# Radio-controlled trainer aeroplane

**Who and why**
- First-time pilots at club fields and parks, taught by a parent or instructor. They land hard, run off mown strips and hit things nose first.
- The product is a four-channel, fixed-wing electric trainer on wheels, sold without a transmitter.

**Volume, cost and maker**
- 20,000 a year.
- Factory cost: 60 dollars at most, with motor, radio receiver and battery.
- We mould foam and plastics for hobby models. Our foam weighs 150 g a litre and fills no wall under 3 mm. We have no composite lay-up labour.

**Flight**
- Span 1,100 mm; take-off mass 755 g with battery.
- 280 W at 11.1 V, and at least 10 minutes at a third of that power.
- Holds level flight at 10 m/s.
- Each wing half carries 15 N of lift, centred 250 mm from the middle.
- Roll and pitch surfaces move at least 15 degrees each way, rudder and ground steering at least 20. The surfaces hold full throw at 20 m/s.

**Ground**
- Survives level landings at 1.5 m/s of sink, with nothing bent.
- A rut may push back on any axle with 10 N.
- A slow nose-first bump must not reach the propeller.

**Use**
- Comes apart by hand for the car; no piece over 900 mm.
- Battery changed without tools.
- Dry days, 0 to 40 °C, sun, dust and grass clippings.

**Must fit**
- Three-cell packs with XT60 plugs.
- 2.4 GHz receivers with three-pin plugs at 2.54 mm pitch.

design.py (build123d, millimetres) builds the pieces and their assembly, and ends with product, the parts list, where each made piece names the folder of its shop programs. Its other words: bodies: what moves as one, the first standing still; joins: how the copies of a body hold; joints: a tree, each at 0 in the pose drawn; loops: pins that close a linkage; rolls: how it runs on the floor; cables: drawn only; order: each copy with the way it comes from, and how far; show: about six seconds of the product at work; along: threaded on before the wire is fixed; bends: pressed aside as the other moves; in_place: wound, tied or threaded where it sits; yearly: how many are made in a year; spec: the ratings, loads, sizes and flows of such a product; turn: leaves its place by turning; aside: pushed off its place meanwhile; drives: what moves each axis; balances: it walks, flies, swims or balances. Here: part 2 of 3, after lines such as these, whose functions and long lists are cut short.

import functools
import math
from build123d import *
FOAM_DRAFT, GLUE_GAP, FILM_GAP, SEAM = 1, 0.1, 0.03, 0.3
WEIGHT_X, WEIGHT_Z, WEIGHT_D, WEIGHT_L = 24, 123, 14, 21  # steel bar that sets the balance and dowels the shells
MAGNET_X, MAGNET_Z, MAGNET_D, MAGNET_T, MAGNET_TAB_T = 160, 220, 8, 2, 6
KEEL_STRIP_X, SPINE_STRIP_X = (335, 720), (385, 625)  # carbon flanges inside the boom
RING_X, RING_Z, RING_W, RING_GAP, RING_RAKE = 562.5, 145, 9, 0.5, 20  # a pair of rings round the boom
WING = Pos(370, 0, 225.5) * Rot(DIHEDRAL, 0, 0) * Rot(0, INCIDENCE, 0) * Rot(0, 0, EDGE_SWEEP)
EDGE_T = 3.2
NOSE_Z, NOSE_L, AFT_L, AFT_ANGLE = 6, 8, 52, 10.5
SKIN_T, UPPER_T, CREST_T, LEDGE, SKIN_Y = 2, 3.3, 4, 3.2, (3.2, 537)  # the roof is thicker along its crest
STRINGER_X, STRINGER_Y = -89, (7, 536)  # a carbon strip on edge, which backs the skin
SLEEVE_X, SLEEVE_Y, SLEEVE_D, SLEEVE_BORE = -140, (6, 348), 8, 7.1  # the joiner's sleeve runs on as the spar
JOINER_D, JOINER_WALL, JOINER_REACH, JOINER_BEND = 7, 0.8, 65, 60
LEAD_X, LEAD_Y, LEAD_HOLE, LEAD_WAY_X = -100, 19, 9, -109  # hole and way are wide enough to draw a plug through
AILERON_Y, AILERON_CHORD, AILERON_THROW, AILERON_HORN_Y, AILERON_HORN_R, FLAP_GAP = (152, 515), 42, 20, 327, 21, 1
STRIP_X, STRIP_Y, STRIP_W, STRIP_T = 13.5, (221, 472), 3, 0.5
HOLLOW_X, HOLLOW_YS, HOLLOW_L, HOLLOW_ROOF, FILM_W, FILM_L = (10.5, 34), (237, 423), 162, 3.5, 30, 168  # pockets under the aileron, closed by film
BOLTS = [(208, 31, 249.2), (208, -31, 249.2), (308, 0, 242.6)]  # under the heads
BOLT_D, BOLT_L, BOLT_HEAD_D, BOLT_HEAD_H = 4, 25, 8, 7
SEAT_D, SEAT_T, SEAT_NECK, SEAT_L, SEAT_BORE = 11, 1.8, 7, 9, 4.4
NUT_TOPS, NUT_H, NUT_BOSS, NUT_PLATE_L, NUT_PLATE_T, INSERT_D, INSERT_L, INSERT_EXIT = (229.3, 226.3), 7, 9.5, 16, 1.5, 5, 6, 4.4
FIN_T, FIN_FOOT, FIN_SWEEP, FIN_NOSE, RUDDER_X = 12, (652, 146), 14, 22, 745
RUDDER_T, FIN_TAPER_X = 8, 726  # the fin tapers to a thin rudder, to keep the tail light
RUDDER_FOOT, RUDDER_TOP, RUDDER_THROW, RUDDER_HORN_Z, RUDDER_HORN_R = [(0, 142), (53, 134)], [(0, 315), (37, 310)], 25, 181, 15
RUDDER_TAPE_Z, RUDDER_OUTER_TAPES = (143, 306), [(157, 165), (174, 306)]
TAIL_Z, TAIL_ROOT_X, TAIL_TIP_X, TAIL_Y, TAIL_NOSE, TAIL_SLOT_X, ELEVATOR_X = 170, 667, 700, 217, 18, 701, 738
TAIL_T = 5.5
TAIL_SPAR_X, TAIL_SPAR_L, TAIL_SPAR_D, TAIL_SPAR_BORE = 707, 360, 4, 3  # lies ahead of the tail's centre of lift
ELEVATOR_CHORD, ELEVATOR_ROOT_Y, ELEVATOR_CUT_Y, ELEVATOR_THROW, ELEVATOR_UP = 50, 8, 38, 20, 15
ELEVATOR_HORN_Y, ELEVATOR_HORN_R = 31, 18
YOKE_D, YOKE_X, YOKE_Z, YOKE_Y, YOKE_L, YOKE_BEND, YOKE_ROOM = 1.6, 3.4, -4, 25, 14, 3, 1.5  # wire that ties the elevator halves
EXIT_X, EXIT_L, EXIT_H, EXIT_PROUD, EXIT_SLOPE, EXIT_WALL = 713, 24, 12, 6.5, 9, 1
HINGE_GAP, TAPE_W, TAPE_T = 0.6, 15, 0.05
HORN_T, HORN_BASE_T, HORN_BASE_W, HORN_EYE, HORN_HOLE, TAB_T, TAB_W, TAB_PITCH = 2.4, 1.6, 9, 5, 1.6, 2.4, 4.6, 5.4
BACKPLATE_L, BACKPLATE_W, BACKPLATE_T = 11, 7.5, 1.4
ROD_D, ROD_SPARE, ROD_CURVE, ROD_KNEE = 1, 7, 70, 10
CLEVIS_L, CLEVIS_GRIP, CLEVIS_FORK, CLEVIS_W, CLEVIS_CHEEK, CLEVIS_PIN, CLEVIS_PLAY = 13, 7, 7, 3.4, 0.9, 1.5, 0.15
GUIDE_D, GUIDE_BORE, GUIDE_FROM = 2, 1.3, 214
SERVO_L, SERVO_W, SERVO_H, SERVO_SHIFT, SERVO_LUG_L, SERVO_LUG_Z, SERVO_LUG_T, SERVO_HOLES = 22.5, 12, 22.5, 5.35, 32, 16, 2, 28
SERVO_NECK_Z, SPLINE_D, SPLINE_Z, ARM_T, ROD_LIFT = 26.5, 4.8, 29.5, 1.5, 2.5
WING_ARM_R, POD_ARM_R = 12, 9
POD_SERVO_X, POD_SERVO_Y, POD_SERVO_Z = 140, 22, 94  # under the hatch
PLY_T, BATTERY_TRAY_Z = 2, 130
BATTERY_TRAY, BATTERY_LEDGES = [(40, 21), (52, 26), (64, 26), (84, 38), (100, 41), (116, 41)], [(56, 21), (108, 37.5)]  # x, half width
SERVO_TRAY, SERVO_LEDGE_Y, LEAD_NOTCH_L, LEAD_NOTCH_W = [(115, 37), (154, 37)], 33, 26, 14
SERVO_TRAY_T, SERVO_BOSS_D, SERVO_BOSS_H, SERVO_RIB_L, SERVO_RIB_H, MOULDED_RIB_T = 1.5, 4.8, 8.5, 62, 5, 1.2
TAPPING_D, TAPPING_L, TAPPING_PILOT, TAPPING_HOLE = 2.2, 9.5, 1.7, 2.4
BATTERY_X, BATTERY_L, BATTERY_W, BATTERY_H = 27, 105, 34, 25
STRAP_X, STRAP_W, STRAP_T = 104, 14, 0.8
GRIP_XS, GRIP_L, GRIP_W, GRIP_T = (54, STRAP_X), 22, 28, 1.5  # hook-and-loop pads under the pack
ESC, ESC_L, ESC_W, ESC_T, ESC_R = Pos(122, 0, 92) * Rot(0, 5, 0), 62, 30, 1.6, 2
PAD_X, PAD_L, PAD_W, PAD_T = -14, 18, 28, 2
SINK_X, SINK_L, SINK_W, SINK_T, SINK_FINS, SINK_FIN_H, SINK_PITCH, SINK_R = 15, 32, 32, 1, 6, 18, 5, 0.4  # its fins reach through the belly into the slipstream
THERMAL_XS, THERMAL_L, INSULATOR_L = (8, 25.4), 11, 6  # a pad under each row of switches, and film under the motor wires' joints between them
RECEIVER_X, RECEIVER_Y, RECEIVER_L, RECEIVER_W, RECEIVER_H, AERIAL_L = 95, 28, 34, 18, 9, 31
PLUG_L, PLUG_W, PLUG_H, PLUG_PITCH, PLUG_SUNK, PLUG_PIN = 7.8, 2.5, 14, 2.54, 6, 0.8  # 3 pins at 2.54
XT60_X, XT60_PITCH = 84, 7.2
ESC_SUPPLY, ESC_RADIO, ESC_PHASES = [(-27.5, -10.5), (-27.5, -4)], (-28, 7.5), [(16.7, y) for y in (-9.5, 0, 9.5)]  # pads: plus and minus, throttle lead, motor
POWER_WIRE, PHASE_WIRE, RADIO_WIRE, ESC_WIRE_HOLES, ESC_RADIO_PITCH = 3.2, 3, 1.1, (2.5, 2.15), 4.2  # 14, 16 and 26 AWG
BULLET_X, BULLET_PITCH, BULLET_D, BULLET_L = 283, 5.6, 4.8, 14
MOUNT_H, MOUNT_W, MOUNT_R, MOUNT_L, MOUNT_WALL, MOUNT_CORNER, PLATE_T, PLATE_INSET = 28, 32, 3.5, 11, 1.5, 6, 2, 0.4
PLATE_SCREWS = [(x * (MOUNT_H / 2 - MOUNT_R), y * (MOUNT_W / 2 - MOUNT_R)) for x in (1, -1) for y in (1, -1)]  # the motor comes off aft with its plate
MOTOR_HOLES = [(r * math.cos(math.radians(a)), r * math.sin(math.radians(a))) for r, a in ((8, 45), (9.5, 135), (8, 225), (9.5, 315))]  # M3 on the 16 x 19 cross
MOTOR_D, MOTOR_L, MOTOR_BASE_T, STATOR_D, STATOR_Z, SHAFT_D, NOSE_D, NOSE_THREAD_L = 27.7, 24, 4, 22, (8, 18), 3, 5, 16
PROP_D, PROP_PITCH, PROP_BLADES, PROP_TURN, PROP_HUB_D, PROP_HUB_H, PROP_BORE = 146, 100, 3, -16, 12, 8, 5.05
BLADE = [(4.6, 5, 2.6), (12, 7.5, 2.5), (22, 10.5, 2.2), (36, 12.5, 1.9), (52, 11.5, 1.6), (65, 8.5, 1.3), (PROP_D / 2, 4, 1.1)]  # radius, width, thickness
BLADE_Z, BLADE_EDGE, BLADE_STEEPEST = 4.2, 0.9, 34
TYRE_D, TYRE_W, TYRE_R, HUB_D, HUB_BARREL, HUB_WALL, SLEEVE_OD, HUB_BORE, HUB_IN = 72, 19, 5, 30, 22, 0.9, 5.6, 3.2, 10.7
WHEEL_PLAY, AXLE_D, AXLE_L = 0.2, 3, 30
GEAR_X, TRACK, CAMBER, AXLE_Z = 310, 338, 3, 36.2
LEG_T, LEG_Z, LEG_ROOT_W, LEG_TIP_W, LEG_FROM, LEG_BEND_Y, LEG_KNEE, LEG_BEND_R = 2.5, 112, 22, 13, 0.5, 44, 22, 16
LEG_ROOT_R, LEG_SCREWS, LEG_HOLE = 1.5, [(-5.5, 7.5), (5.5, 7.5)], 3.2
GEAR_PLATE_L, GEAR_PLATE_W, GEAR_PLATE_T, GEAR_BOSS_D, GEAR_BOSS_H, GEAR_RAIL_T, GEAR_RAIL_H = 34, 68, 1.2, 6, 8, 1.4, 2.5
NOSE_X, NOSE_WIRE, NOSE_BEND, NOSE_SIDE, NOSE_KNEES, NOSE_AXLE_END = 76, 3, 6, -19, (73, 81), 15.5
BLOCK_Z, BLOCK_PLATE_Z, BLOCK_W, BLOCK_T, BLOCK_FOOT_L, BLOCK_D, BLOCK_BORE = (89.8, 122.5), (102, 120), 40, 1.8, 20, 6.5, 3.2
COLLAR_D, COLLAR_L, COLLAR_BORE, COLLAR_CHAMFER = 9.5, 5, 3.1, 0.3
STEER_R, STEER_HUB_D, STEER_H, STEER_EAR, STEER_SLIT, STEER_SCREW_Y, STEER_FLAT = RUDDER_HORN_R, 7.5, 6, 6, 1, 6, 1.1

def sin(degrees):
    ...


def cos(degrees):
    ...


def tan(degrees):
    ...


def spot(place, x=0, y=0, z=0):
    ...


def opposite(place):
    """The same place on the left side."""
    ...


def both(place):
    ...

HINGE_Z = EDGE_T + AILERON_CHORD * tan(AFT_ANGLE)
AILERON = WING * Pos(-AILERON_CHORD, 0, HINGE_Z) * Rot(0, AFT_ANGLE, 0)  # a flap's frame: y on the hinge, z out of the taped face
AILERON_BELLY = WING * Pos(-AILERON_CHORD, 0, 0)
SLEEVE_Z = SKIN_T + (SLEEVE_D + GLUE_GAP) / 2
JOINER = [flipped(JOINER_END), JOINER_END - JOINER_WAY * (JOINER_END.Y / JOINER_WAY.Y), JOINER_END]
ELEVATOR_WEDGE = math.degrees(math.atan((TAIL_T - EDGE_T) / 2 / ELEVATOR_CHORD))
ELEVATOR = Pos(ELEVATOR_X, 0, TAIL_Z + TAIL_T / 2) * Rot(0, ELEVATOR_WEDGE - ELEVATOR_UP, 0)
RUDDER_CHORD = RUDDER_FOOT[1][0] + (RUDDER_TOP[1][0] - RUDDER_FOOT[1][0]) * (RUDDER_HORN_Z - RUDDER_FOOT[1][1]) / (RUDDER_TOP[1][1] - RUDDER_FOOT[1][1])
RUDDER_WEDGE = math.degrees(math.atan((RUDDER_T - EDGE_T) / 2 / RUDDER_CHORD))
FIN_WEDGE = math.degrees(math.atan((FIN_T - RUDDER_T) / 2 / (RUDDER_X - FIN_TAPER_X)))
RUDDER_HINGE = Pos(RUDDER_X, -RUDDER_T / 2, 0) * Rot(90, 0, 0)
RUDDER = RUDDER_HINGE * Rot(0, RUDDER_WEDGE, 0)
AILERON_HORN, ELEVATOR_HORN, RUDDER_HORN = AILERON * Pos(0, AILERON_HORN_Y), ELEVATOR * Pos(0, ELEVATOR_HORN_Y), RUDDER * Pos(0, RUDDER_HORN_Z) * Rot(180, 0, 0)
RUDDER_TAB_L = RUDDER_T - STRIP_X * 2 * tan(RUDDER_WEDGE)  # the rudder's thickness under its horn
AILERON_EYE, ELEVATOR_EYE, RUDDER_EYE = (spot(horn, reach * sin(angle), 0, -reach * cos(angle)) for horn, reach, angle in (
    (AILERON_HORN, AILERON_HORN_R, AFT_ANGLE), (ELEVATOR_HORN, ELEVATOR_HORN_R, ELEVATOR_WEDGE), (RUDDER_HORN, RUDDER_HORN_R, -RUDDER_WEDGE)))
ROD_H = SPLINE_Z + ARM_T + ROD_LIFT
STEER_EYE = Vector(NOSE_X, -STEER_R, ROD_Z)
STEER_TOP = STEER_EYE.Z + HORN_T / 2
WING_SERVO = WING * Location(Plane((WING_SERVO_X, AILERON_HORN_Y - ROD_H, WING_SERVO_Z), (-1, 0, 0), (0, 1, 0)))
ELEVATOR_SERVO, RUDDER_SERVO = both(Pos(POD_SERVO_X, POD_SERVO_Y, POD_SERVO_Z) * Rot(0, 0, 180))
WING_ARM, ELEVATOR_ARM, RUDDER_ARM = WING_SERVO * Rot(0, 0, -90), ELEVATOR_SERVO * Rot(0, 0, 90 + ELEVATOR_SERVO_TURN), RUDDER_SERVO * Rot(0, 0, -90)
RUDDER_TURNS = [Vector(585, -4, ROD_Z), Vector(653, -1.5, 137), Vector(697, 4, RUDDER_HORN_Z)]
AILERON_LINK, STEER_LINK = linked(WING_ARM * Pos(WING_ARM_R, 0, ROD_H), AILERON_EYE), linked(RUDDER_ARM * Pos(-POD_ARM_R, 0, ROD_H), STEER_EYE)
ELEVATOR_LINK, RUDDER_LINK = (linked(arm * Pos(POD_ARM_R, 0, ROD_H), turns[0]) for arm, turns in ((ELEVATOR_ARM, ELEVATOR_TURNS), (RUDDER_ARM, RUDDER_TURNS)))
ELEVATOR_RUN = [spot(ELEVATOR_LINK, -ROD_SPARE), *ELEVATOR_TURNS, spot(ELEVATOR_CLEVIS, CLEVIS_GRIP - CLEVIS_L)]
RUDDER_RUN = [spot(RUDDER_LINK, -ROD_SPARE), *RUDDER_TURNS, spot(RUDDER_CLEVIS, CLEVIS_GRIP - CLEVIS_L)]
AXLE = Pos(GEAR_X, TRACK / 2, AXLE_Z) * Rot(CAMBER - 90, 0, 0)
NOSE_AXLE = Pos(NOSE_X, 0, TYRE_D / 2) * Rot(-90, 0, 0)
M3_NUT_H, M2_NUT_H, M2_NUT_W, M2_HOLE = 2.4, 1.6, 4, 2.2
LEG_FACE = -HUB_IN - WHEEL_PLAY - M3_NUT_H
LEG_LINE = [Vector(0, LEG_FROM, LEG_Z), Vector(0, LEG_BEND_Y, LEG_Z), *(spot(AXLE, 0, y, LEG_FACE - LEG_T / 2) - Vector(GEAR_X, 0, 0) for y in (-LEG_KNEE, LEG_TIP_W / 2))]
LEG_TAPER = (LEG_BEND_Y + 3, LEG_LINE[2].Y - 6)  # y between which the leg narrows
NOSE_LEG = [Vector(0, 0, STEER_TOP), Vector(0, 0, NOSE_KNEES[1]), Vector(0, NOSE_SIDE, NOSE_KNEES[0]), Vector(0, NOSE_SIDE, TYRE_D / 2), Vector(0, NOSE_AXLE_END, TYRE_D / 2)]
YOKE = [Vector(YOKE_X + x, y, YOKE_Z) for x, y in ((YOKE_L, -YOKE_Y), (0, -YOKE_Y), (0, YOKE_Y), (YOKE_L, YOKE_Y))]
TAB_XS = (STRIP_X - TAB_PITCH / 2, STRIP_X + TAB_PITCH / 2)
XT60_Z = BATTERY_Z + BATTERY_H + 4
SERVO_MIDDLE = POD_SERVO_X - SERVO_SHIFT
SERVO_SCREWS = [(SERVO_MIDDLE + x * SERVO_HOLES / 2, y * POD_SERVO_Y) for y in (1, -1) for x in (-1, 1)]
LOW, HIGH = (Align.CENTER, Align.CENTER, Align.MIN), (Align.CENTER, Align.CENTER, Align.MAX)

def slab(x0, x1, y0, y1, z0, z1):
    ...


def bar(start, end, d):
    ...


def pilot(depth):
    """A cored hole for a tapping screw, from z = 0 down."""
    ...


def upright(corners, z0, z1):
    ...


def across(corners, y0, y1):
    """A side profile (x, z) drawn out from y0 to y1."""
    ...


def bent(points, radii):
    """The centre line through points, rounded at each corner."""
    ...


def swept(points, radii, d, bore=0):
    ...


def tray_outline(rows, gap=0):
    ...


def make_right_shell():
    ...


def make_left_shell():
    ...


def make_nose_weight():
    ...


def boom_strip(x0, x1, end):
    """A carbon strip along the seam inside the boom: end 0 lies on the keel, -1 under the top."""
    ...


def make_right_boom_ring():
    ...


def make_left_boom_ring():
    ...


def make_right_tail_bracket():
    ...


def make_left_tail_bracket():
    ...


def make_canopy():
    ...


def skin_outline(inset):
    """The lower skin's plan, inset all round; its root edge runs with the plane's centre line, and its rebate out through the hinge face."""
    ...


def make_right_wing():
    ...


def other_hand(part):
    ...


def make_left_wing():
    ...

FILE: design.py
def wing_skin_plan():
    """Outline, servo window, bolt hole and lead hole of the lower skin."""
    servo, bolt = spot(WING.inverse() * WING_SERVO), spot(WING.inverse() * Pos(BOLTS[0][0], BOLTS[0][1], NUT_TOPS[0]))
    x0, x1, y0, y1 = servo.X - SERVO_SHIFT - SERVO_LUG_L / 2 - 0.5, servo.X + WING_ARM_R, servo.Y - 0.5, servo.Y + ROD_H + 5
    return skin_outline(SEAM), [(x0, y0, 1), (x1, y0, 1), (x1, y1, 1), (x0, y1, 1)], [(bolt.X, bolt.Y, BOLT_D + 2), (LEAD_X, LEAD_Y, LEAD_HOLE)]


def make_wing_skin():
    rim, window, holes = wing_skin_plan()
    with BuildPart() as skin:
        add(upright(rim, -SKIN_T / 2, SKIN_T / 2))
        add(upright(window, -SKIN_T, SKIN_T), mode=Mode.SUBTRACT)
        for x, y, d in holes:
            with Locations((x, y)):
                Cylinder(d / 2, 2 * SKIN_T, mode=Mode.SUBTRACT)
    return skin.part


def make_joiner():
    """Bent to the dihedral; each end slides into a sleeve"""
    return swept(JOINER, [JOINER_BEND], JOINER_D, JOINER_D - 2 * JOINER_WALL)


# ---- Control surfaces: flat on the hinge side, bevelled from the hinge on the other
def flap_section(y, chord, t, bevel, thinned=0):
    slope = (t - EDGE_T) / chord
    depth = (t - HINGE_GAP * slope) / (1 + tan(bevel) * slope)
    return Wire.make_polygon([(HINGE_GAP, y, -thinned), (chord, y, 0), (chord, y, -EDGE_T), (HINGE_GAP + (depth - thinned) * tan(bevel), y, thinned - depth)])


AILERON_SECTION = (AILERON_CHORD / cos(AFT_ANGLE), HINGE_Z / cos(AFT_ANGLE), AFT_ANGLE + AILERON_THROW + 3)  # chord, thickness at the hinge, bevel
ELEVATOR_SECTION = (ELEVATOR_CHORD, TAIL_T, ELEVATOR_WEDGE + ELEVATOR_THROW + 3)
RUDDER_SECTION = (RUDDER_CHORD, RUDDER_T, RUDDER_WEDGE + RUDDER_THROW + 3)


def tab(x, y, z0, z1, gap=0):
    """One of the two tabs that a horn sends through its flap."""
    a, b = TAB_T / 2 + gap, TAB_W / 2 + gap
    return upright([(x + i * a, y + j * b, 0.6 + gap) for i, j in ((-1, -1), (1, -1), (1, 1), (-1, 1))], z0, z1)


def tab_holes(y):
    return [tab(x, y, -FIN_T, 1, GLUE_GAP) for x in TAB_XS]


@functools.cache
def make_right_aileron():
    with BuildPart() as aileron:
        add(Solid.make_loft([flap_section(y, *AILERON_SECTION) for y in AILERON_Y], True))
        add(slab(STRIP_X - (STRIP_W + GLUE_GAP) / 2, STRIP_X + (STRIP_W + GLUE_GAP) / 2, STRIP_Y[0] - SEAM, STRIP_Y[1] + SEAM, -STRIP_T, 1), mode=Mode.SUBTRACT)
        add(tab_holes(AILERON_HORN_Y), mode=Mode.SUBTRACT)
        with BuildSketch(Plane.XY.offset(-HOLLOW_ROOF)):
            with Locations(*((sum(HOLLOW_X) / 2, y) for y in HOLLOW_YS)):
                RectangleRounded(HOLLOW_X[1] - HOLLOW_X[0], HOLLOW_L, 3)
        extrude(amount=-HINGE_Z, mode=Mode.SUBTRACT)
    return aileron.part


def make_left_aileron():
    return other_hand(make_right_aileron())


@functools.cache
def make_right_elevator():
    r = YOKE_D / 2 + GLUE_GAP
    with BuildPart() as elevator:
        add(Solid.make_loft([flap_section(y, *ELEVATOR_SECTION, thinned) for y, thinned in ((ELEVATOR_ROOT_Y, 0), (TAIL_Y - 7, 0), (TAIL_Y - 2, 0.4), (TAIL_Y, 1))], True))
        add(upright([(0, ELEVATOR_ROOT_Y - 1), (ELEVATOR_CHORD + 1, 0), (ELEVATOR_CHORD + 1, ELEVATOR_CUT_Y)], -TAIL_T, 1), mode=Mode.SUBTRACT)
        add(upright([(-1, 0), (YOKE_X + r, 0), (YOKE_X + r, YOKE_Y - r, YOKE_BEND - r), (YOKE_X + YOKE_L + SEAM, YOKE_Y - r), (YOKE_X + YOKE_L + SEAM, YOKE_Y + r), (-1, YOKE_Y + r)],
                    -TAIL_T - 1, YOKE_Z + YOKE_D / 2), mode=Mode.SUBTRACT)
        add(tab_holes(ELEVATOR_HORN_Y), mode=Mode.SUBTRACT)
    return elevator.part


def make_left_elevator():
    with BuildPart() as elevator:
        add(make_right_elevator())
        add([hole & Solid.make_loft([flap_section(y, *ELEVATOR_SECTION) for y in (0, TAIL_Y)], True) for hole in tab_holes(ELEVATOR_HORN_Y)])
        mirror(about=Plane.XZ, mode=Mode.REPLACE)
    return elevator.part


def make_rudder():
    (_, foot), (foot_chord, heel) = RUDDER_FOOT
    (_, top), (top_chord, corner) = RUDDER_TOP
    with BuildPart() as rudder:
        add(Solid.make_loft([flap_section(z, chord, *RUDDER_SECTION[1:], thinned) for z, chord, thinned in ((heel, foot_chord, 0), (corner - 3, top_chord, 0), (top, top_chord - 1, 2))], True))
        add(upright([(0, foot), (foot_chord + 1, heel + 0.5), (foot_chord + 1, heel - 1), (0, heel - 1)], -FIN_T - 1, 1), mode=Mode.SUBTRACT)
        add(upright([(0, top - 0.5), (0, top + 1), (top_chord + 1, top + 1), (top_chord + 1, corner)], -FIN_T - 1, 1), mode=Mode.SUBTRACT)
        add(tab_holes(RUDDER_HORN_Z), mode=Mode.SUBTRACT)
    return rudder.part


def tail_section(y, back=0, share=1):
    x, z, end = TAIL_ROOT_X + (TAIL_TIP_X - TAIL_ROOT_X) * abs(y) / TAIL_Y + back, TAIL_T / 2 * share, ELEVATOR_X - HINGE_GAP
    corners = [(x + TAIL_NOSE, y, z), (end, y, z), (end, y, -z), (x + TAIL_NOSE, y, -z)]
    noses = [Edge.make_bezier((x, y, 0), (x, y, h * 0.7), (x + TAIL_NOSE * 0.4, y, h), (x + TAIL_NOSE, y, h)) for h in (z, -z)]
    return Wire([noses[0], *(Edge.make_line(a, b) for a, b in zip(corners, corners[1:])), noses[1]])


def make_tailplane():
    with BuildPart() as tailplane:
        add(Solid.make_loft([tail_section(0), tail_section(TAIL_Y - 7)], True))
        add(Solid.make_loft([tail_section(*row) for row in ((TAIL_Y - 7, 0, 1), (TAIL_Y - 4, 1, 0.94), (TAIL_Y - 1.5, 3.5, 0.8), (TAIL_Y, 8, 0.6))]))
        mirror(about=Plane.XZ)
        add(slab(TAIL_ROOT_X - 1, TAIL_SLOT_X, -FIN_T / 2 - GLUE_GAP, FIN_T / 2 + GLUE_GAP, -TAIL_T, TAIL_T), mode=Mode.SUBTRACT)  # straddles the fin
        r, top = (TAIL_SPAR_D + GLUE_GAP) / 2, TAIL_SPAR_D + GLUE_GAP - TAIL_T / 2  # the spar's groove is cut after moulding
        add(across([(TAIL_SPAR_X - r, -TAIL_T), (TAIL_SPAR_X + r, -TAIL_T), (TAIL_SPAR_X + r, top, r - GLUE_GAP), (TAIL_SPAR_X - r, top, r - GLUE_GAP)],
                   -TAIL_SPAR_L / 2 - SEAM, TAIL_SPAR_L / 2 + SEAM), mode=Mode.SUBTRACT)
    return tailplane.part


def horn(t, slope, wedge, reach, x1, w0, w1, tab_top=BACKPLATE_T + SEAM):
    """A blade with its eye, two tabs, and a base out to x1 (w0 to w1 wide) on a face that begins t under the hinge."""
    under = lambda x: slope * x - t
    x0, eye = TAB_XS[0] - 2.6, (reach * sin(wedge), -reach * cos(wedge))
    side = lambda y, g: Wire.make_polygon([(x0 + g, y, under(x0) - g), (x1 - g, y, under(x1) - g), (x1 - g, y, under(x1) - HORN_BASE_T + g), (x0 + g, y, under(x0) - HORN_BASE_T + g)])
    with BuildPart() as part:
        add(Solid.make_loft([side(-w0 / 2, w0 / 2 * tan(1)), side(0, 0), side(w0 / 2, w0 / 2 * tan(1))], True))
        add(upright([(x0 - 1, -w0 / 2), (x1 + 1, -w1 / 2), (x1 + 1, w1 / 2), (x0 - 1, w0 / 2)], -reach, 0), mode=Mode.INTERSECT)
        with BuildSketch(Plane.XZ):
            Polygon((x0 + 0.5, under(x0) - 0.7), (eye[0] - HORN_EYE / 2 * sin(45), eye[1] + HORN_EYE / 2 * sin(45) - 0.1), (eye[0] + 0.7, eye[1] - HORN_EYE / 2 + 0.2), (x1 - 1, under(x1 - 1) - 0.7), align=None)
            with Locations(eye):
                Circle(HORN_EYE / 2)
                Circle(HORN_HOLE / 2, mode=Mode.SUBTRACT)
        extrude(amount=HORN_T / 2, both=True)
        add([tab(x, 0, under(x) - 0.6, tab_top) for x in TAB_XS])
    return part.part


def underside(chord, t, _):
    return t, (t - EDGE_T) / chord


def make_aileron_horn():
    return horn(*underside(*AILERON_SECTION), AFT_ANGLE, AILERON_HORN_R, 20, HORN_BASE_W, HORN_BASE_W)


def make_elevator_horn():
    return horn(*underside(*ELEVATOR_SECTION), ELEVATOR_WEDGE, ELEVATOR_HORN_R, 20, HORN_BASE_W, HORN_BASE_W)


def make_rudder_horn():
    return horn(0, 0, -RUDDER_WEDGE, RUDDER_HORN_R, 30, 15, 6, RUDDER_TAB_L + BACKPLATE_T + SEAM)


def make_backplate():
    with BuildPart() as plate:
        with BuildSketch():
            RectangleRounded(BACKPLATE_L, BACKPLATE_W, 2)
        extrude(amount=BACKPLATE_T)
        add([tab(x - STRIP_X, 0, 0, BACKPLATE_T, GLUE_GAP) for x in TAB_XS], mode=Mode.SUBTRACT)
    return plate.part


def exit_wedge(inset, open_end):
    """The hood's outside, or one wall further in its room."""
    with BuildPart() as wedge:
        with BuildSketch():
            with Locations((open_end / 2, 0)):
                RectangleRounded(EXIT_L - 2 * inset + open_end, EXIT_H - 2 * inset, 1.5 - inset)
        extrude(amount=EXIT_PROUD, taper=3)
        split(bisect_by=Plane((EXIT_L / 2, 0, EXIT_PROUD - inset), z_dir=(-sin(EXIT_SLOPE), 0, cos(EXIT_SLOPE))), keep=Keep.BOTTOM)
    return wedge.part


def make_rod_exit():
    """A hood on each side of the fin, over the tailplane's root; the rudder's rod comes out of the left one."""
    with BuildPart() as hood:
        add(exit_wedge(0, 0))
        add(exit_wedge(EXIT_WALL, 3), mode=Mode.SUBTRACT)
    return hood.part


# ---- Pushrods: held by a connector on the servo arm, and by a snap clevis in the horn
def straight_rod(link, eye):
    return [Vector(-ROD_SPARE, 0, 0), Vector((eye - spot(link)).length + CLEVIS_GRIP - CLEVIS_L, 0, 0)], []


AILERON_ROD, STEER_ROD = straight_rod(AILERON_LINK, AILERON_EYE), straight_rod(STEER_LINK, STEER_EYE)
ELEVATOR_ROD, RUDDER_ROD = (ELEVATOR_RUN, [ROD_CURVE, ROD_KNEE]), (RUDDER_RUN, [ROD_CURVE] * len(RUDDER_TURNS))


def make_aileron_rod():
    return swept(*AILERON_ROD, ROD_D)


def make_steering_rod():
    return swept(*STEER_ROD, ROD_D)


def make_elevator_rod():
    return swept(*ELEVATOR_ROD, ROD_D)


def make_rudder_rod():
    return swept(*RUDDER_ROD, ROD_D)


def make_elevator_yoke():
    return swept(YOKE, [YOKE_BEND] * 2, YOKE_D)


def guide(rod, end):
    with BuildPart() as sheath:
        add(swept(*rod, GUIDE_D, GUIDE_BORE))
        add(slab(GUIDE_FROM, end, -50, 50, 0, 200), mode=Mode.INTERSECT)
    return sheath.part


# ---- Wing fixing and motor mount
def make_bolt_seat():
    with BuildPart() as seat:
        Cylinder(SEAT_D / 2, SEAT_T, align=HIGH)
        Cone(SEAT_NECK / 2 - SEAT_L * tan(0.6), SEAT_NECK / 2, SEAT_L, align=HIGH)
        chamfer(seat.edges().sort_by(Axis.Z)[0], 0.3)
        with Locations((0, 0, -SEAT_L)):
            Cone(SEAT_BORE / 2, SEAT_BORE / 2 + SEAT_L * tan(0.6), SEAT_L, align=LOW, mode=Mode.SUBTRACT)
    return seat.part


def nut_plate_width(y):
    return 2 * abs(y) + NUT_BOSS + (1 if y else 20)


def nut_plate(y):
    """A flange that keys into the shells, with a boss moulded round a brass insert under each wing bolt"""
    with BuildPart() as plate:
        with BuildSketch():
            RectangleRounded(NUT_PLATE_L, nut_plate_width(y), 2)
        extrude(amount=NUT_PLATE_T)
        with Locations(*{(0, y), (0, -y)}):
            Cone(NUT_BOSS / 2, NUT_BOSS / 2 - NUT_H * tan(1), NUT_H, align=LOW)
        if y:
            with BuildSketch():
                Rectangle(1.2, 2 * abs(y))
            extrude(amount=NUT_H - 2, taper=1)
        with Locations(*{(0, y, NUT_H), (0, -y, NUT_H)}):
            Cylinder(INSERT_D / 2, INSERT_L, align=HIGH, mode=Mode.SUBTRACT)
            Cylinder(INSERT_EXIT / 2, NUT_H, align=HIGH, mode=Mode.SUBTRACT)
    return plate.part


def make_front_nut_plate():
    return nut_plate(BOLTS[0][1])


def make_rear_nut_plate():
    return nut_plate(0)


def mount_cup(gap, height):
    with BuildPart() as cup:
        with BuildSketch():
            RectangleRounded(MOUNT_H + 2 * gap, MOUNT_W + 2 * gap, MOUNT_R + gap)
        extrude(amount=height, taper=1)
    return cup.solid()


def make_motor_mount():
    """A frame that stays in the foam; the motor's plate is screwed to its corners"""
    with BuildPart() as mount:
        with Locations((0, 0, -MOUNT_L)):
            add(mount_cup(0, MOUNT_L - PLATE_T))
        with BuildSketch(Plane.XY.offset(-MOUNT_L)) as room:
            Rectangle(MOUNT_H - 2 * MOUNT_WALL, MOUNT_W - 2 * MOUNT_CORNER)
            Rectangle(MOUNT_H - 2 * MOUNT_CORNER, MOUNT_W - 2 * MOUNT_WALL)
            fillet(room.vertices(), MOUNT_WALL)
        extrude(amount=MOUNT_L - PLATE_T, taper=1, mode=Mode.SUBTRACT)
        with Locations(*((x, y, -PLATE_T) for x, y in PLATE_SCREWS)):
            add(pilot(MOUNT_L - PLATE_T), mode=Mode.SUBTRACT)
    return mount.part


def make_motor_plate():
    with BuildPart() as plate:
        with BuildSketch():
            RectangleRounded(MOUNT_H - 2 * PLATE_INSET, MOUNT_W - 2 * PLATE_INSET, MOUNT_R - PLATE_INSET)
        extrude(amount=-PLATE_T)
        with Locations(*PLATE_SCREWS):
            Hole(TAPPING_HOLE / 2)
        with Locations(*MOTOR_HOLES):
            Hole(1.6)
        Hole(4)
        with PolarLocations(9.3, 4):
            Hole(1.8)  # cooling air
    return plate.part


def blade_point(radius, t, y, ahead):
    """A point so far ahead of a blade's flat back, which lies at the angle that gives the pitch."""
    return Vector(radius, y, BLADE_Z + t / 2 + y * min(PROP_PITCH / (2 * math.pi * radius), tan(BLADE_STEEPEST)) - ahead)


def blade_section(radius, width, t):
    """Flat behind and cambered ahead; the leading edge is at -y."""
    at, half = functools.partial(blade_point, radius, t), -width / 2
    corners = [at(half, BLADE_EDGE), at(half, 0), at(-half, 0), at(-half, BLADE_EDGE)]
    crest = BLADE_EDGE + (t - BLADE_EDGE) * 4 / 3
    return Wire([*(Edge.make_line(a, b) for a, b in zip(corners, corners[1:])), Edge.make_bezier(corners[-1], at(0, crest), at(half * 0.75, crest), corners[0])])


def make_propeller():
    blade = Solid.make_loft([blade_section(*row) for row in BLADE])
    with BuildPart() as propeller:
        Cone(PROP_HUB_D / 2, PROP_HUB_D / 2 - PROP_HUB_H * tan(1), PROP_HUB_H, align=LOW)
        with PolarLocations(0, PROP_BLADES):
            add(blade)
        Cylinder(PROP_BORE / 2, 3 * PROP_HUB_H, mode=Mode.SUBTRACT)  # slides over the M5 shaft
    return propeller.part


# ---- Landing gear
def make_tyre():
    with BuildPart() as tyre:
        Cylinder(TYRE_D / 2, TYRE_W)
        fillet(tyre.edges().filter_by(GeomType.CIRCLE), TYRE_R)
        Cylinder(HUB_BARREL / 2 - 0.2, TYRE_W, mode=Mode.SUBTRACT)
        with Locations((0, 0, TYRE_W / 2), (0, 0, -TYRE_W / 2)):
            Cylinder(HUB_D / 2 + GLUE_GAP, 2 * HUB_WALL, mode=Mode.SUBTRACT)
    return tyre.part


def make_hub():
    """A dished face with a barrel for the tyre and a sleeve that runs on the axle."""
    face, back, w, draft = TYRE_W / 2, HUB_WALL - TYRE_W / 2, HUB_WALL, (TYRE_W - 2 * HUB_WALL) * tan(0.6)
    barrel, sleeve, dish = HUB_BARREL / 2, SLEEVE_OD / 2, TYRE_W / 2 - 2
    with BuildPart() as hub:
        with BuildSketch(Plane.XZ) as profile:
            Polygon((HUB_BORE / 2, -HUB_IN), (sleeve - 0.3, -HUB_IN), (sleeve, 0.3 - HUB_IN), (sleeve, back + 2), (sleeve + draft, dish - w), (barrel - w - draft, dish - w), (barrel - w, back),
                    (barrel - draft, back), (barrel, face - w), (HUB_D / 2, face - w), (HUB_D / 2, face), (barrel - 0.6, face), (barrel - 1.6, dish), (sleeve + 0.6, dish), (sleeve + 0.2, face), (HUB_BORE / 2, face), align=None)
            fillet([v for v in profile.vertices() if dish - w - 0.01 < v.Y < dish + 0.01], 0.5)
        revolve(axis=Axis.Z)
    return hub.part


def make_hub_cap():
    with BuildPart() as cap:
        with Locations((0, 0, -TYRE_W / 2)):
            Cylinder(HUB_D / 2, HUB_WALL, align=LOW)
            Cylinder(SLEEVE_OD / 2 + HUB_WALL, HUB_WALL + 2, align=LOW)
        Hole(SLEEVE_OD / 2 + GLUE_GAP)
    return cap.part


def make_main_leg():
    root, _, knee, end = LEG_LINE
    middle = bent([*LEG_LINE[:3], end + (end - knee).normalized()], [LEG_BEND_R + LEG_T / 2] * 2)
    axle = Pos(-GEAR_X, 0, 0) * AXLE
    w0, w1 = LEG_ROOT_W / 2, LEG_TIP_W / 2
    with BuildPart() as leg:
        with BuildSketch(Plane(root, (1, 0, 0), (0, 1, 0))):
            Rectangle(LEG_ROOT_W + 2, LEG_T)
        sweep(path=middle)
        plan = [(w0, root.Y, LEG_ROOT_R), (w0, LEG_TAPER[0]), (w1, LEG_TAPER[1]), (w1, TRACK)]
        add(upright([*plan, *((-c[0], *c[1:]) for c in plan[::-1])], 0, 2 * LEG_Z), mode=Mode.INTERSECT)
        with BuildSketch(Plane(axle * Pos(0, 0, LEG_FACE + 1))):
            Rectangle(2 * LEG_TIP_W, LEG_TIP_W, align=(Align.CENTER, Align.MIN))
            Circle(w1, mode=Mode.SUBTRACT)
            Circle(LEG_HOLE / 2)
        extrude(amount=-LEG_T - 2, mode=Mode.SUBTRACT)
        with Locations(*((x, y, LEG_Z) for x, y in LEG_SCREWS)):
            Cylinder(LEG_HOLE / 2, 2 * LEG_T, mode=Mode.SUBTRACT)
    return leg.part


GEAR_SCREWS = [(x, y * side) for x, y in LEG_SCREWS for side in (1, -1)]

def make_gear_plate():
    with BuildPart() as plate:
        with BuildSketch():
            RectangleRounded(GEAR_PLATE_L, GEAR_PLATE_W, 2)
        extrude(amount=GEAR_PLATE_T)
        with GridLocations(LEG_ROOT_W + 2 * GLUE_GAP + GEAR_RAIL_T, 0, 2, 1):
            Box(GEAR_RAIL_T, GEAR_PLATE_W - 2, GEAR_RAIL_H, align=HIGH)  # the legs slide in between these
        with BuildSketch():
            with GridLocations(LEG_SCREWS[1][0], 0, 5, 1):  # ribs that carry the moment from leg to leg
                Rectangle(MOULDED_RIB_T + 0.2, GEAR_PLATE_W - 2)
        extrude(amount=GEAR_BOSS_H - 0.5, taper=1)
        with Locations(*GEAR_SCREWS):
            Cone(GEAR_BOSS_D / 2, GEAR_BOSS_D / 2 - GEAR_BOSS_H * tan(1), GEAR_BOSS_H, align=LOW)
            Hole(1.15)
    return plate.part


def make_nose_leg():
    with BuildPart() as leg:
        add(swept(NOSE_LEG, [NOSE_BEND] * 3, NOSE_WIRE))
        add(slab(-NOSE_WIRE, NOSE_WIRE, -NOSE_WIRE, -STEER_FLAT, STEER_TOP - STEER_H - WHEEL_PLAY, STEER_TOP + 1), mode=Mode.SUBTRACT)  # keys the steering arm
    return leg.part


def make_nose_block():
    """The bearing of the nose leg, on a web and a foot that key into the solid chin"""
    (z0, z1), (low, high) = BLOCK_Z, BLOCK_PLATE_Z
    with BuildPart() as block:
        with BuildSketch(Plane.XZ):
            Polygon((0, z0), (BLOCK_D / 2 - (low - z0) * tan(0.6), z0), (BLOCK_D / 2, low), (BLOCK_D / 2 - (z1 - low) * tan(0.6), z1), (0, z1), align=None)
        revolve(axis=Axis.Z)
        with BuildSketch(Plane.XY.offset(low)):
            Rectangle(BLOCK_T, BLOCK_W)
        extrude(amount=high - low, taper=0.6)
        with BuildSketch(Plane.XY.offset(low)):
            RectangleRounded(BLOCK_FOOT_L, BLOCK_W, 2)
        extrude(amount=BLOCK_T, taper=0.6)
        with Locations((0, 0, z1)):
            Hole(BLOCK_BORE / 2, z1 - z0)
    return block.part


def steering_arm_blank():
    """A split clamp on the nose leg's flat, and the arm that the steering rod's clevis snaps on"""
    with BuildPart() as arm:
        with BuildSketch():
            Circle(STEER_HUB_D / 2)
            Rectangle(STEER_EAR, STEER_SCREW_Y + 3.5, align=(Align.CENTER, Align.MIN))
            with Locations((-STEER_EAR / 2, STEER_SCREW_Y)):
                Rectangle(2 * M2_NUT_H, 7)
                Rectangle(M2_NUT_H, M2_NUT_W + 0.1, align=(Align.MAX, Align.CENTER), mode=Mode.SUBTRACT)  # keeps the nut from turning
        extrude(amount=-STEER_H, taper=1)
        with BuildSketch():
            Polygon((-3.2, 0), (-HORN_EYE / 2, -STEER_R), (HORN_EYE / 2, -STEER_R), (3.2, 0), align=None)
            with Locations((0, -STEER_R)):
                Circle(HORN_EYE / 2)
                Circle(HORN_HOLE / 2, mode=Mode.SUBTRACT)
        extrude(amount=-HORN_T)
        with BuildSketch(Plane.XY.offset(-STEER_H)):
            Rectangle(STEER_SLIT + 0.2, STEER_SCREW_Y + 5, align=(Align.CENTER, Align.MIN))
        extrude(amount=STEER_H, taper=1, mode=Mode.SUBTRACT)
        with BuildSketch():
            Circle(NOSE_WIRE / 2)
            with Locations((0, -STEER_FLAT)):
                Rectangle(NOSE_WIRE, NOSE_WIRE, align=(Align.CENTER, Align.MAX), mode=Mode.SUBTRACT)
        extrude(amount=-STEER_H, mode=Mode.SUBTRACT)
    return arm.part


def make_steering_arm():
    with BuildPart() as arm:
        add(steering_arm_blank())
        add(bar((-STEER_EAR, STEER_SCREW_Y, -STEER_H / 2), (STEER_EAR, STEER_SCREW_Y, -STEER_H / 2), M2_HOLE), mode=Mode.SUBTRACT)
    return arm.part


def make_collar():
    with BuildPart() as collar:
        Cylinder(COLLAR_D / 2, COLLAR_L, align=LOW)
        chamfer(collar.edges().filter_by(GeomType.CIRCLE), COLLAR_CHAMFER)
        Hole(COLLAR_BORE / 2)
        add(bar((0, 0, COLLAR_L / 2), (COLLAR_D, 0, COLLAR_L / 2), 3), mode=Mode.SUBTRACT)  # M3 set screw
    return collar.part


# ---- Trays and the speed controller
def rounded_tray(rows):
    corners = tray_outline(rows)
    return [(*c, 2) if k in (0, len(rows) - 1, len(rows), len(corners) - 1) else c for k, c in enumerate(corners)]


BATTERY_TRAY_WINDOWS = [(STRAP_X, side * (BATTERY_W + STRAP_T) / 2, STRAP_W + 2, 2.4) for side in (1, -1)] + [(sum(GRIP_XS) / 2, 0, 26, 30)]  # x, y, length, width; the last opens on the clamp screw
SERVO_TRAY_WINDOWS = [(SERVO_MIDDLE, 0, SERVO_L + 0.4, 2 * POD_SERVO_Y + SERVO_W + 0.4), (SERVO_MIDDLE, 0, LEAD_NOTCH_L, LEAD_NOTCH_W)]  # a servo drops in at the notches with its lead, and slides outward
WINDOW_R = 0.5


def tray(rows, t, windows):
    with BuildPart() as part:
        add(upright(rounded_tray(rows), 0, t))
        with BuildSketch():
            for x, y, length, width in windows:
                with Locations((x, y)):
                    RectangleRounded(length, width, WINDOW_R)
        extrude(amount=t, mode=Mode.SUBTRACT)
    return part.part


def make_battery_tray():
    return tray(BATTERY_TRAY, PLY_T, BATTERY_TRAY_WINDOWS)


def make_servo_tray():
    """Bosses on two ribs take the servos' screws from above."""
    with BuildPart() as part:
        add(tray(SERVO_TRAY, SERVO_TRAY_T, SERVO_TRAY_WINDOWS))
        with BuildSketch():
            with Locations(*((x, 0) for x, _ in SERVO_SCREWS[:2])):
                Rectangle(MOULDED_RIB_T, SERVO_RIB_L)
        extrude(amount=SERVO_TRAY_T - SERVO_RIB_H, taper=1)
        with Locations(*((x, y, SERVO_TRAY_T) for x, y in SERVO_SCREWS)):
            Cone(SERVO_BOSS_D / 2 - SERVO_BOSS_H * tan(1), SERVO_BOSS_D / 2, SERVO_BOSS_H, align=HIGH)
            add(pilot(SERVO_BOSS_H), mode=Mode.SUBTRACT)
    return part.part


def make_speed_controller():
    with BuildPart() as board:
        with BuildSketch():
            RectangleRounded(ESC_L, ESC_W, ESC_R)
            for pads, d in zip((ESC_SUPPLY, ESC_PHASES), ESC_WIRE_HOLES):
                with Locations(*pads):
                    Circle(d / 2, mode=Mode.SUBTRACT)
        extrude(amount=ESC_T)
    return board.part


def make_heat_sink():
    with BuildPart() as sink:
        with BuildSketch(Plane.YZ) as profile:
            Rectangle(SINK_W, SINK_T, align=(Align.CENTER, Align.MIN))
            with GridLocations(SINK_PITCH, 0, SINK_FINS, 1):
                Rectangle(SINK_T, SINK_FIN_H, align=(Align.CENTER, Align.MAX))
            fillet(profile.vertices(), SINK_R)
        extrude(amount=SINK_L / 2, both=True)
    return sink.part


# ---- Bought parts
def block_of(length, width, height, edge=0):
    with BuildPart() as part:
        Box(length, width, height, align=LOW)
        if edge:
            fillet(part.edges(), edge)
    return part.part


def tube(d, bore, length, align=LOW):
    with BuildPart() as part:
        Cylinder(d / 2, length, align=align)
        if bore:
            Hole(bore / 2)
    return part.part


def tape_strip(points, y0, y1):
    """Tape along a run of (x, z), stuck to what lies on the run's right."""
    line = [Vector(point) for point in points]
    normals = [Vector(a.Y - b.Y, b.X - a.X).normalized() for a, b in zip(line, line[1:])]
    backs = [at + (m + n) * (TAPE_T / (1 + m.dot(n))) for at, m, n in zip(line, [normals[0], *normals], [*normals, normals[-1]])]
    return across([(at.X, at.Y) for at in line + backs[::-1]], y0, y1)


def hinge_tape(rise, fold, depth, section, outer, inner):
    """One strip lies over the hinge line and one lines the V behind it; they stick to each other in the gap, so neither is peeled.
    The fixed part rises forward by rise and is depth thick, the flap is folded down by fold; outer and inner are the strips' spans."""
    half, bevel, leg = TAPE_W / 2, section[2], min(depth - 0.5, TAPE_W / 2 - HINGE_GAP)
    flap = lambda x, z: (x * cos(fold) + z * sin(fold), z * cos(fold) - x * sin(fold))
    over = [(-half * cos(rise), half * sin(rise)), (0, 0), flap(half, 0)]
    under = [flap(HINGE_GAP + leg * sin(bevel), -leg * cos(bevel)), flap(HINGE_GAP, 0), (0, 0), (-HINGE_GAP, HINGE_GAP * tan(rise)), (-HINGE_GAP, -leg)]
    with BuildPart() as tape:
        add([*(tape_strip(over, *span) for span in outer), *(tape_strip(under, *span) for span in inner)])
    return tape.part


def aileron_tape():
    reach = (AILERON_Y[1] - AILERON_Y[0]) / 2 - 2
    return hinge_tape(AFT_ANGLE, AFT_ANGLE, HINGE_Z, AILERON_SECTION, [(-reach, reach)], [(-reach, reach)])


def elevator_tape():
    """One outer strip for both halves, with its aft half cut away at the fin; the inner strips begin outside the yoke."""
    reach, notch, yoke = TAIL_Y - 8, ELEVATOR_ROOT_Y + 8, YOKE_Y + YOKE_D
    tape = hinge_tape(0, ELEVATOR_WEDGE - ELEVATOR_UP, TAIL_T, ELEVATOR_SECTION, [(-reach, reach)], [(-reach, -yoke), (yoke, reach)])
    return tape.cut(slab(-HINGE_GAP, TAPE_W, -notch, notch, -TAPE_W, TAPE_W))


def clevis():
    """A fork that springs open over the horn and snaps shut on its pin; the rod is glued into its shank."""
    gap = HORN_T + 2 * CLEVIS_PLAY
    with BuildPart() as fork:
        with BuildSketch():
            with Locations((-CLEVIS_FORK / 2, 0)):
                SlotCenterToCenter(CLEVIS_FORK, CLEVIS_W)
        extrude(amount=gap / 2 + CLEVIS_CHEEK, both=True)
        add(bar((-CLEVIS_L, 0, 0), (-CLEVIS_FORK, 0, 0), CLEVIS_W - 0.4))
        Box(2 * CLEVIS_FORK, 2 * CLEVIS_W, gap, mode=Mode.SUBTRACT)
        Cylinder(CLEVIS_PIN / 2, gap)
        add(bar((-CLEVIS_L, 0, 0), (CLEVIS_GRIP - CLEVIS_L, 0, 0), ROD_D + 0.05), mode=Mode.SUBTRACT)
    return fork.part


def screw(d, length, head_d, head_h, socket=0, point=0):
    """A pan head with a cross recess, or with socket a cap head; point is the tapered length of a tapping screw."""
    with BuildPart() as part:
        Cylinder(head_d / 2, head_h, align=LOW)
        fillet(part.edges().sort_by(Axis.Z)[-1], head_h * (0.1 if socket else 0.5))
        Cylinder(d / 2, length - point, align=HIGH)
        if point:
            with Locations((0, 0, -length)):
                Cone(d / 10, d / 2, point, align=LOW)
        with BuildSketch(Plane.XY.offset(head_h)):
            if socket:
                RegularPolygon(socket / 2, 6, major_radius=False)
            else:
                Rectangle(head_d / 2, d / 5)
                Rectangle(d / 5, head_d / 2)
        extrude(amount=-head_h / 2, mode=Mode.SUBTRACT)
    return part.part


def set_screw(d, length):
    with BuildPart() as part:
        Cylinder(d / 2, length, align=HIGH)
        chamfer(part.edges().sort_by(Axis.Z)[0], d * 0.12)
        with BuildSketch():
            RegularPolygon(d * 0.24, 6, major_radius=False)
        extrude(amount=-1.2, mode=Mode.SUBTRACT)
    return part.part


def nut(d, flats, height, collar=0):
    with BuildPart() as part:
        with BuildSketch():
            RegularPolygon(flats / 2, 6, major_radius=False)
        extrude(amount=height)
        if collar:
            with Locations((0, 0, height)):
                Cone(flats * 0.47, flats * 0.4, collar, align=LOW)
        Hole(d / 2)
    return part.part


def servo_case():
    with BuildPart() as case:
        with Locations((SERVO_SHIFT, 0)):
            Box(SERVO_L, SERVO_W, SERVO_H, align=LOW)
        fillet(case.edges().filter_by(Axis.Z), 1)
        with BuildSketch(Plane.XY.offset(SERVO_LUG_Z)):
            with Locations((SERVO_SHIFT, 0)):
                RectangleRounded(SERVO_LUG_L, SERVO_W, 1)
                with GridLocations(SERVO_HOLES, 0, 2, 1):
                    Circle(1.2, mode=Mode.SUBTRACT)
        extrude(amount=SERVO_LUG_T)
        with BuildSketch(Plane.XY.offset(SERVO_H)):
            Circle(5.7)
            with Locations((6, 0)):
                Circle(2.7)
        extrude(amount=SERVO_NECK_Z - SERVO_H)
        with Locations((0, 0, SERVO_H)):
            Cylinder(SPLINE_D / 2 + 0.05, SERVO_H, align=LOW, mode=Mode.SUBTRACT)
            Cylinder(4.7, 2.7, align=LOW, mode=Mode.SUBTRACT)
    return case.part


def servo_output():
    with BuildPart() as output:
        with Locations((0, 0, SERVO_H + 0.1)):
            Cylinder(4.5, 2.5, align=LOW)
            Cylinder(SPLINE_D / 2, SERVO_NECK_Z + 0.3 - SERVO_H - 0.1, align=LOW)
        with BuildSketch(Plane.XY.offset(SERVO_NECK_Z)):
            RegularPolygon(SPLINE_D / 2, 10)
        extrude(amount=SPLINE_Z - SERVO_NECK_Z)
        with Locations((0, 0, SPLINE_Z)):
            Cylinder(1, 5, align=HIGH, mode=Mode.SUBTRACT)
    return output.part


def servo_arm(sides, reach):
    with BuildPart() as arm:
        with Locations((0, 0, SERVO_NECK_Z + 0.4)):
            Cylinder(3.5, SPLINE_Z + ARM_T - SERVO_NECK_Z - 0.4, align=LOW)
        with BuildSketch(Plane.XY.offset(SPLINE_Z)):
            with PolarLocations(reach / 2, sides):
                SlotCenterToCenter(reach, 5.2)
            with PolarLocations(reach, sides):
                Circle(CONNECTOR_NECK_D / 2 + 0.05, mode=Mode.SUBTRACT)
            with PolarLocations(reach - 3.5, sides):
                Circle(0.6, mode=Mode.SUBTRACT)
        extrude(amount=ARM_T)
        with BuildSketch(Plane.XY.offset(SERVO_NECK_Z)):
            RegularPolygon(SPLINE_D / 2, 10)
        extrude(amount=SPLINE_Z - SERVO_NECK_Z, mode=Mode.SUBTRACT)
        with Locations((0, 0, SPLINE_Z + ARM_T)):
            Hole(1.1)
    return arm.part


CONNECTOR_TOP, CONNECTOR_NECK, CONNECTOR_PIN, CONNECTOR_NECK_D = 3.2, ROD_LIFT + ARM_T + 0.1, 6.4, 2.8


def connector():
    """A barrel that swivels on the servo arm; the rod passes its cross hole along x."""
    with BuildPart() as barrel:
        with Locations((0, 0, CONNECTOR_TOP)):
            Cylinder(2.4, CONNECTOR_TOP + ROD_LIFT - 0.1, align=HIGH)
        Cylinder(CONNECTOR_NECK_D / 2, CONNECTOR_NECK, align=HIGH)  # the nut seats on this neck
        Cylinder(1, CONNECTOR_PIN, align=HIGH)
        Cylinder(1, CONNECTOR_TOP, align=LOW, mode=Mode.SUBTRACT)
        add(bar((-3, 0, 0.02), (3, 0, 0.02), ROD_D + 0.04), mode=Mode.SUBTRACT)
    return barrel.part


BEARING_D, BEARING_W, BEARING_ZS = 7, 3, (0, STATOR_Z[1] - 1)  # two 683 ZZ


def motor_base():
    with BuildPart() as base:
        Cylinder(MOTOR_D / 2, MOTOR_BASE_T, align=LOW)
        chamfer(base.edges().sort_by(Axis.Z)[0], 1.2)
        Cylinder(4.5, BEARING_ZS[1] + BEARING_W, align=LOW)
        Hole(2.6)
        with Locations(*((0, 0, z) for z in BEARING_ZS)):
            Cylinder(BEARING_D / 2, BEARING_W, align=LOW, mode=Mode.SUBTRACT)
        with Locations(*MOTOR_HOLES):
            Hole(1.5)
        with PolarLocations(9.3, 4):
            Hole(1.8)
    return base.part


def motor_stator():
    with BuildPart() as stator:
        with BuildSketch(Plane.XY.offset(STATOR_Z[0])):
            Circle(6)
            with PolarLocations(8, 12):
                Rectangle(5, 1.4)
            with PolarLocations(STATOR_D / 2 - 0.3, 12):
                Rectangle(1, 4.2)
            Circle(STATOR_D / 2, mode=Mode.INTERSECT)
            Circle(4.5, mode=Mode.SUBTRACT)
        extrude(amount=STATOR_Z[1] - STATOR_Z[0])
    return stator.part


def motor_windings():
    height = STATOR_Z[1] - STATOR_Z[0]
    with BuildPart() as coil:
        with BuildSketch(Plane.YZ.offset(6.4)):
            RectangleRounded(3.2, height + 3.6, 1.4)
            Rectangle(1.4, height, mode=Mode.SUBTRACT)
        extrude(amount=3.7)
    with BuildPart() as windings:
        with Locations((0, 0, sum(STATOR_Z) / 2)):
            with PolarLocations(0, 12):
                add(coil.part)
        with BuildSketch(Plane.XY.offset(STATOR_Z[0] - 2.2)):
            Circle(7.4)
            Circle(6, mode=Mode.SUBTRACT)
        extrude(amount=1)
    return windings.part


def motor_rotor():
    with BuildPart() as rotor:
        with Locations((0, 0, MOTOR_L)):
            Cylinder(MOTOR_D / 2, MOTOR_L - MOTOR_BASE_T - 0.8, align=HIGH)
        chamfer(rotor.edges().sort_by(Axis.Z)[-1], 1.8)
        with Locations((0, 0, MOTOR_L - 3)):
            Cylinder(MOTOR_D / 2 - 1, MOTOR_L, align=HIGH, mode=Mode.SUBTRACT)
            Cylinder(2.1, MOTOR_L - 3 - BEARING_ZS[1] - BEARING_W - 0.05, align=HIGH)
            Cylinder(SHAFT_D / 2, MOTOR_L - 3 + 1.5, align=HIGH)
        with PolarLocations(9, 6):
            Hole(2.3)
        with Locations((0, 0, STATOR_Z[0] - 0.5)):
            with PolarLocations(STATOR_D / 2 + 1.2, 14):
                Box(1.8, 4, STATOR_Z[1] - STATOR_Z[0] + 1, align=LOW)  # magnets
        with Locations((0, 0, -0.05)):
            Cylinder(2.2, 0.6, align=HIGH)  # clip
        with Locations((0, 0, MOTOR_L)):
            Cylinder(NOSE_D / 2, NOSE_THREAD_L, align=LOW)
    return rotor.part


def strap():
    height = BATTERY_H + GRIP_T + PLY_T
    with BuildPart() as loop:
        with BuildSketch(Plane.YZ):
            RectangleRounded(BATTERY_W + 2 * STRAP_T, height + 2 * STRAP_T, 1.4)
            RectangleRounded(BATTERY_W, height, 0.6, mode=Mode.SUBTRACT)
        extrude(amount=STRAP_W / 2, both=True)
    return loop.part


def socket_block(length, width, height, ports, at):
    """A case with a row of radio sockets, open at the top."""
    with BuildPart() as case:
        add(block_of(length, width, height, 0.6))
        with Locations((at, 0, height)):
            Box(ports * PLUG_PITCH + 0.2, PLUG_L + 0.2, PLUG_SUNK, align=HIGH, mode=Mode.SUBTRACT)
        with Locations((at, 0, height - PLUG_SUNK)):
            with GridLocations(PLUG_PITCH, PLUG_PITCH, ports, 3):
                Cylinder(PLUG_PIN / 2, PLUG_SUNK - 0.5, align=LOW)
    return case.part


def receiver():
    with BuildPart() as unit:
        add(socket_block(RECEIVER_L, RECEIVER_W, RECEIVER_H, 4, RECEIVER_L / 2 - 4 - 1.5 * PLUG_PITCH))
        add(bar((1 - RECEIVER_L / 2, 0, 4), (-RECEIVER_L / 2 - AERIAL_L, -3, 12), 1.1))
    return unit.part


def bullet(female):
    """Half of a 3.5 mm motor plug in its shrink sleeve; the halves meet at x = 0."""
    with BuildPart() as half:
        add(bar((0, 0, 0), (-BULLET_L if female else BULLET_L / 2, 0, 0), BULLET_D))
        add(bar((-6, 0, 0), (0, 0, 0), 3.5 if female else 3.53), mode=Mode.SUBTRACT if female else Mode.ADD)
    return half.part


def radio_plug():
    with BuildPart() as plug:
        Box(PLUG_W, PLUG_L, PLUG_H, align=LOW)
        with GridLocations(0, PLUG_PITCH, 1, 3):
            Cylinder(PLUG_PIN / 2, PLUG_SUNK, align=LOW, mode=Mode.SUBTRACT)
    return plug.part


def xt60(female):
    """Half of the battery plug, 16 x 8, keyed by two cut corners; the halves meet at x = 0."""
    keyed = lambda w, h, c: [(-w, -h), (w - c, -h), (w, c - h), (w, h - c), (w - c, h), (-w, h)]
    along = lambda corners, x0, x1: Plane.YZ * upright(corners, x0, x1)
    with BuildPart() as half:
        add(along(keyed(8, 4, 2), *((-8, 0) if female else (0, 16))))
        add(along(keyed(6.9 + female * 0.02, 2.9 + female * 0.02, 1.5), 0, 7), mode=Mode.ADD if female else Mode.SUBTRACT)
    return half.part


if __name__ == "__main__":
    wing_skin, aileron_horn, backplate, aileron_rod = make_wing_skin(), make_aileron_horn(), make_backplate(), make_aileron_rod()
    bolt_seat, main_leg, tyre, hub, hub_cap, collar = make_bolt_seat(), make_main_leg(), make_tyre(), make_hub(), make_hub_cap(), make_collar()
    case, output, single_arm, double_arm, barrel = servo_case(), servo_output(), servo_arm(1, WING_ARM_R), servo_arm(2, POD_ARM_R), connector()
    arm_screw, rod_screw, small_nut, tapping_screw = screw(2, 5, 4, 1.6), set_screw(2, 3), nut(2, M2_NUT_W, M2_NUT_H), screw(TAPPING_D, TAPPING_L, 4.2, 1.8, point=1.8)
    wing_bolt, insert, motor_screw = screw(BOLT_D, BOLT_L, BOLT_HEAD_D, BOLT_HEAD_H, 3), tube(INSERT_D, BOLT_D, INSERT_L, HIGH), screw(3, 5, 5.6, 2.4)
    axle_bolt, axle_nut, axle_locknut = screw(AXLE_D, AXLE_L, 5.5, 3, 2.5), nut(3, 5.5, M3_NUT_H), nut(3, 5.5, M3_NUT_H, 1.6)
    leg_screw, collar_screw, magnet, bearing = screw(2.9, 9.5, 5.5, 2.4, point=2.3), set_screw(3, 3), tube(MAGNET_D, 0, MAGNET_T), tube(BEARING_D, SHAFT_D, BEARING_W)
    sleeve, strip, plug = tube(SLEEVE_D, SLEEVE_BORE, SLEEVE_Y[1] - SLEEVE_Y[0]), block_of(STRIP_W, STRIP_Y[1] - STRIP_Y[0], STRIP_T), radio_plug()
    tape, film, fork, hood = aileron_tape(), block_of(FILM_W, FILM_L, TAPE_T), clevis(), make_rod_exit()
    grip, thermal_pad, stringer = block_of(GRIP_L, GRIP_W, GRIP_T), block_of(THERMAL_L, PAD_W, PAD_T - SINK_T), block_of(STRIP_T, STRINGER_Y[1] - STRINGER_Y[0], STRIP_W)
    rings, film_x = [Pos(side * (RING_W + RING_GAP) / 2, 0) for side in (-1, 1)], sum(HOLLOW_X) / 2 * cos(AFT_ANGLE) - HINGE_Z * tan(AFT_ANGLE) / 2
    bullet_socket, bullet_plug, here = bullet(True), bullet(False), Location()
    servos, arms = [*both(WING_SERVO), ELEVATOR_SERVO, RUDDER_SERVO], [*both(WING_ARM), ELEVATOR_ARM, RUDDER_ARM]
    links = [*both(AILERON_LINK), ELEVATOR_LINK, RUDDER_LINK, STEER_LINK]
    wheels, axles = [*both(AXLE), NOSE_AXLE], both(AXLE)
    collars = [Pos(NOSE_X, 0, BLOCK_Z[0] - WHEEL_PLAY - COLLAR_L), NOSE_AXLE * Pos(0, 0, TYRE_W / 2 + WHEEL_PLAY)]
    right_ring, left_ring, xt60_place = make_right_boom_ring(), make_left_boom_ring(), Pos(XT60_X, 0, XT60_Z) * Rot(0, 0, 180)
    skin_place = WING * Pos(0, 0, SKIN_T / 2)
    assembly = Compound(children=[
        here * make_right_shell(),  # Right shell-1
        here * make_left_shell(),  # Left shell-1
        here * make_canopy(),  # Canopy-1
        *[Pos(MAGNET_X, 0, z) * magnet for z in (MAGNET_Z - MAGNET_T, MAGNET_Z)],  # Magnet
        Pos(WEIGHT_X, 0, WEIGHT_Z) * Rot(90, 0, 0) * make_nose_weight(),  # Nose weight-1
        here * boom_strip(*KEEL_STRIP_X, 0),  # Keel strip-1
        here * boom_strip(*SPINE_STRIP_X, -1),  # Spine strip-1
        *[place * right_ring for place in rings],  # Right boom ring
        *[place * left_ring for place in rings],  # Left boom ring
        here * make_right_tail_bracket(),  # Right tail bracket-1
        here * make_left_tail_bracket(),  # Left tail bracket-1
        WING * make_right_wing(),  # Right wing-1
        opposite(WING) * make_left_wing(),  # Left wing-1
        *[place * wing_skin for place in (skin_place, opposite(skin_place) * Rot(180, 0, 0))],  # Wing skin
        *[place * sleeve for place in both(WING * Pos(SLEEVE_X, SLEEVE_Y[0], SLEEVE_Z) * Rot(-90, 0, 0))],  # Joiner sleeve
        *[place * stringer for place in both(WING * Pos(STRINGER_X, sum(STRINGER_Y) / 2, SKIN_T))],  # Wing stringer
        here * make_joiner(),  # Joiner-1
        *[Pos(at) * bolt_seat for at in BOLTS],  # Bolt seat
        *[Pos(at) * wing_bolt for at in BOLTS],  # Wing bolt
        Pos(BOLTS[0][0], 0, NUT_TOPS[0] - NUT_H) * make_front_nut_plate(),  # Front nut plate-1
        Pos(BOLTS[2][0], 0, NUT_TOPS[1] - NUT_H) * make_rear_nut_plate(),  # Rear nut plate-1
        *[Pos(x, y, NUT_TOPS[y == 0]) * insert for x, y, _ in BOLTS],  # Insert
        AILERON * make_right_aileron(),  # Right aileron-1
        opposite(AILERON) * make_left_aileron(),  # Left aileron-1
        *[place * strip for place in both(AILERON * Pos(STRIP_X, sum(STRIP_Y) / 2, -STRIP_T))],  # Aileron strip
        *[place * film for y in HOLLOW_YS for place in both(AILERON_BELLY * Pos(film_x, y, -TAPE_T))],  # Aileron film
        *[place * tape for place in both(AILERON_BELLY * Pos(0, sum(AILERON_Y) / 2, HINGE_Z))],  # Aileron tape
        *[place * aileron_horn for place in both(AILERON_HORN)],  # Aileron horn
        Pos(0, 0, TAIL_Z) * make_tailplane(),  # Tailplane-1
        Pos(TAIL_SPAR_X, -TAIL_SPAR_L / 2, TAIL_Z + (TAIL_SPAR_D + GLUE_GAP - TAIL_T) / 2) * Rot(-90, 0, 0) * tube(TAIL_SPAR_D, TAIL_SPAR_BORE, TAIL_SPAR_L),  # Tail spar-1
        ELEVATOR * make_right_elevator(),  # Right elevator-1
        ELEVATOR * make_left_elevator(),  # Left elevator-1
        ELEVATOR * make_elevator_yoke(),  # Elevator yoke-1
        Pos(ELEVATOR_X, 0, TAIL_Z + TAIL_T / 2) * elevator_tape(),  # Elevator tape-1
        ELEVATOR_HORN * make_elevator_horn(),  # Elevator horn-1
        RUDDER * make_rudder(),  # Rudder-1
        RUDDER_HINGE * hinge_tape(FIN_WEDGE, RUDDER_WEDGE, RUDDER_T, RUDDER_SECTION, RUDDER_OUTER_TAPES, [RUDDER_TAPE_Z]),  # Rudder tape-1
        RUDDER_HORN * make_rudder_horn(),  # Rudder horn-1
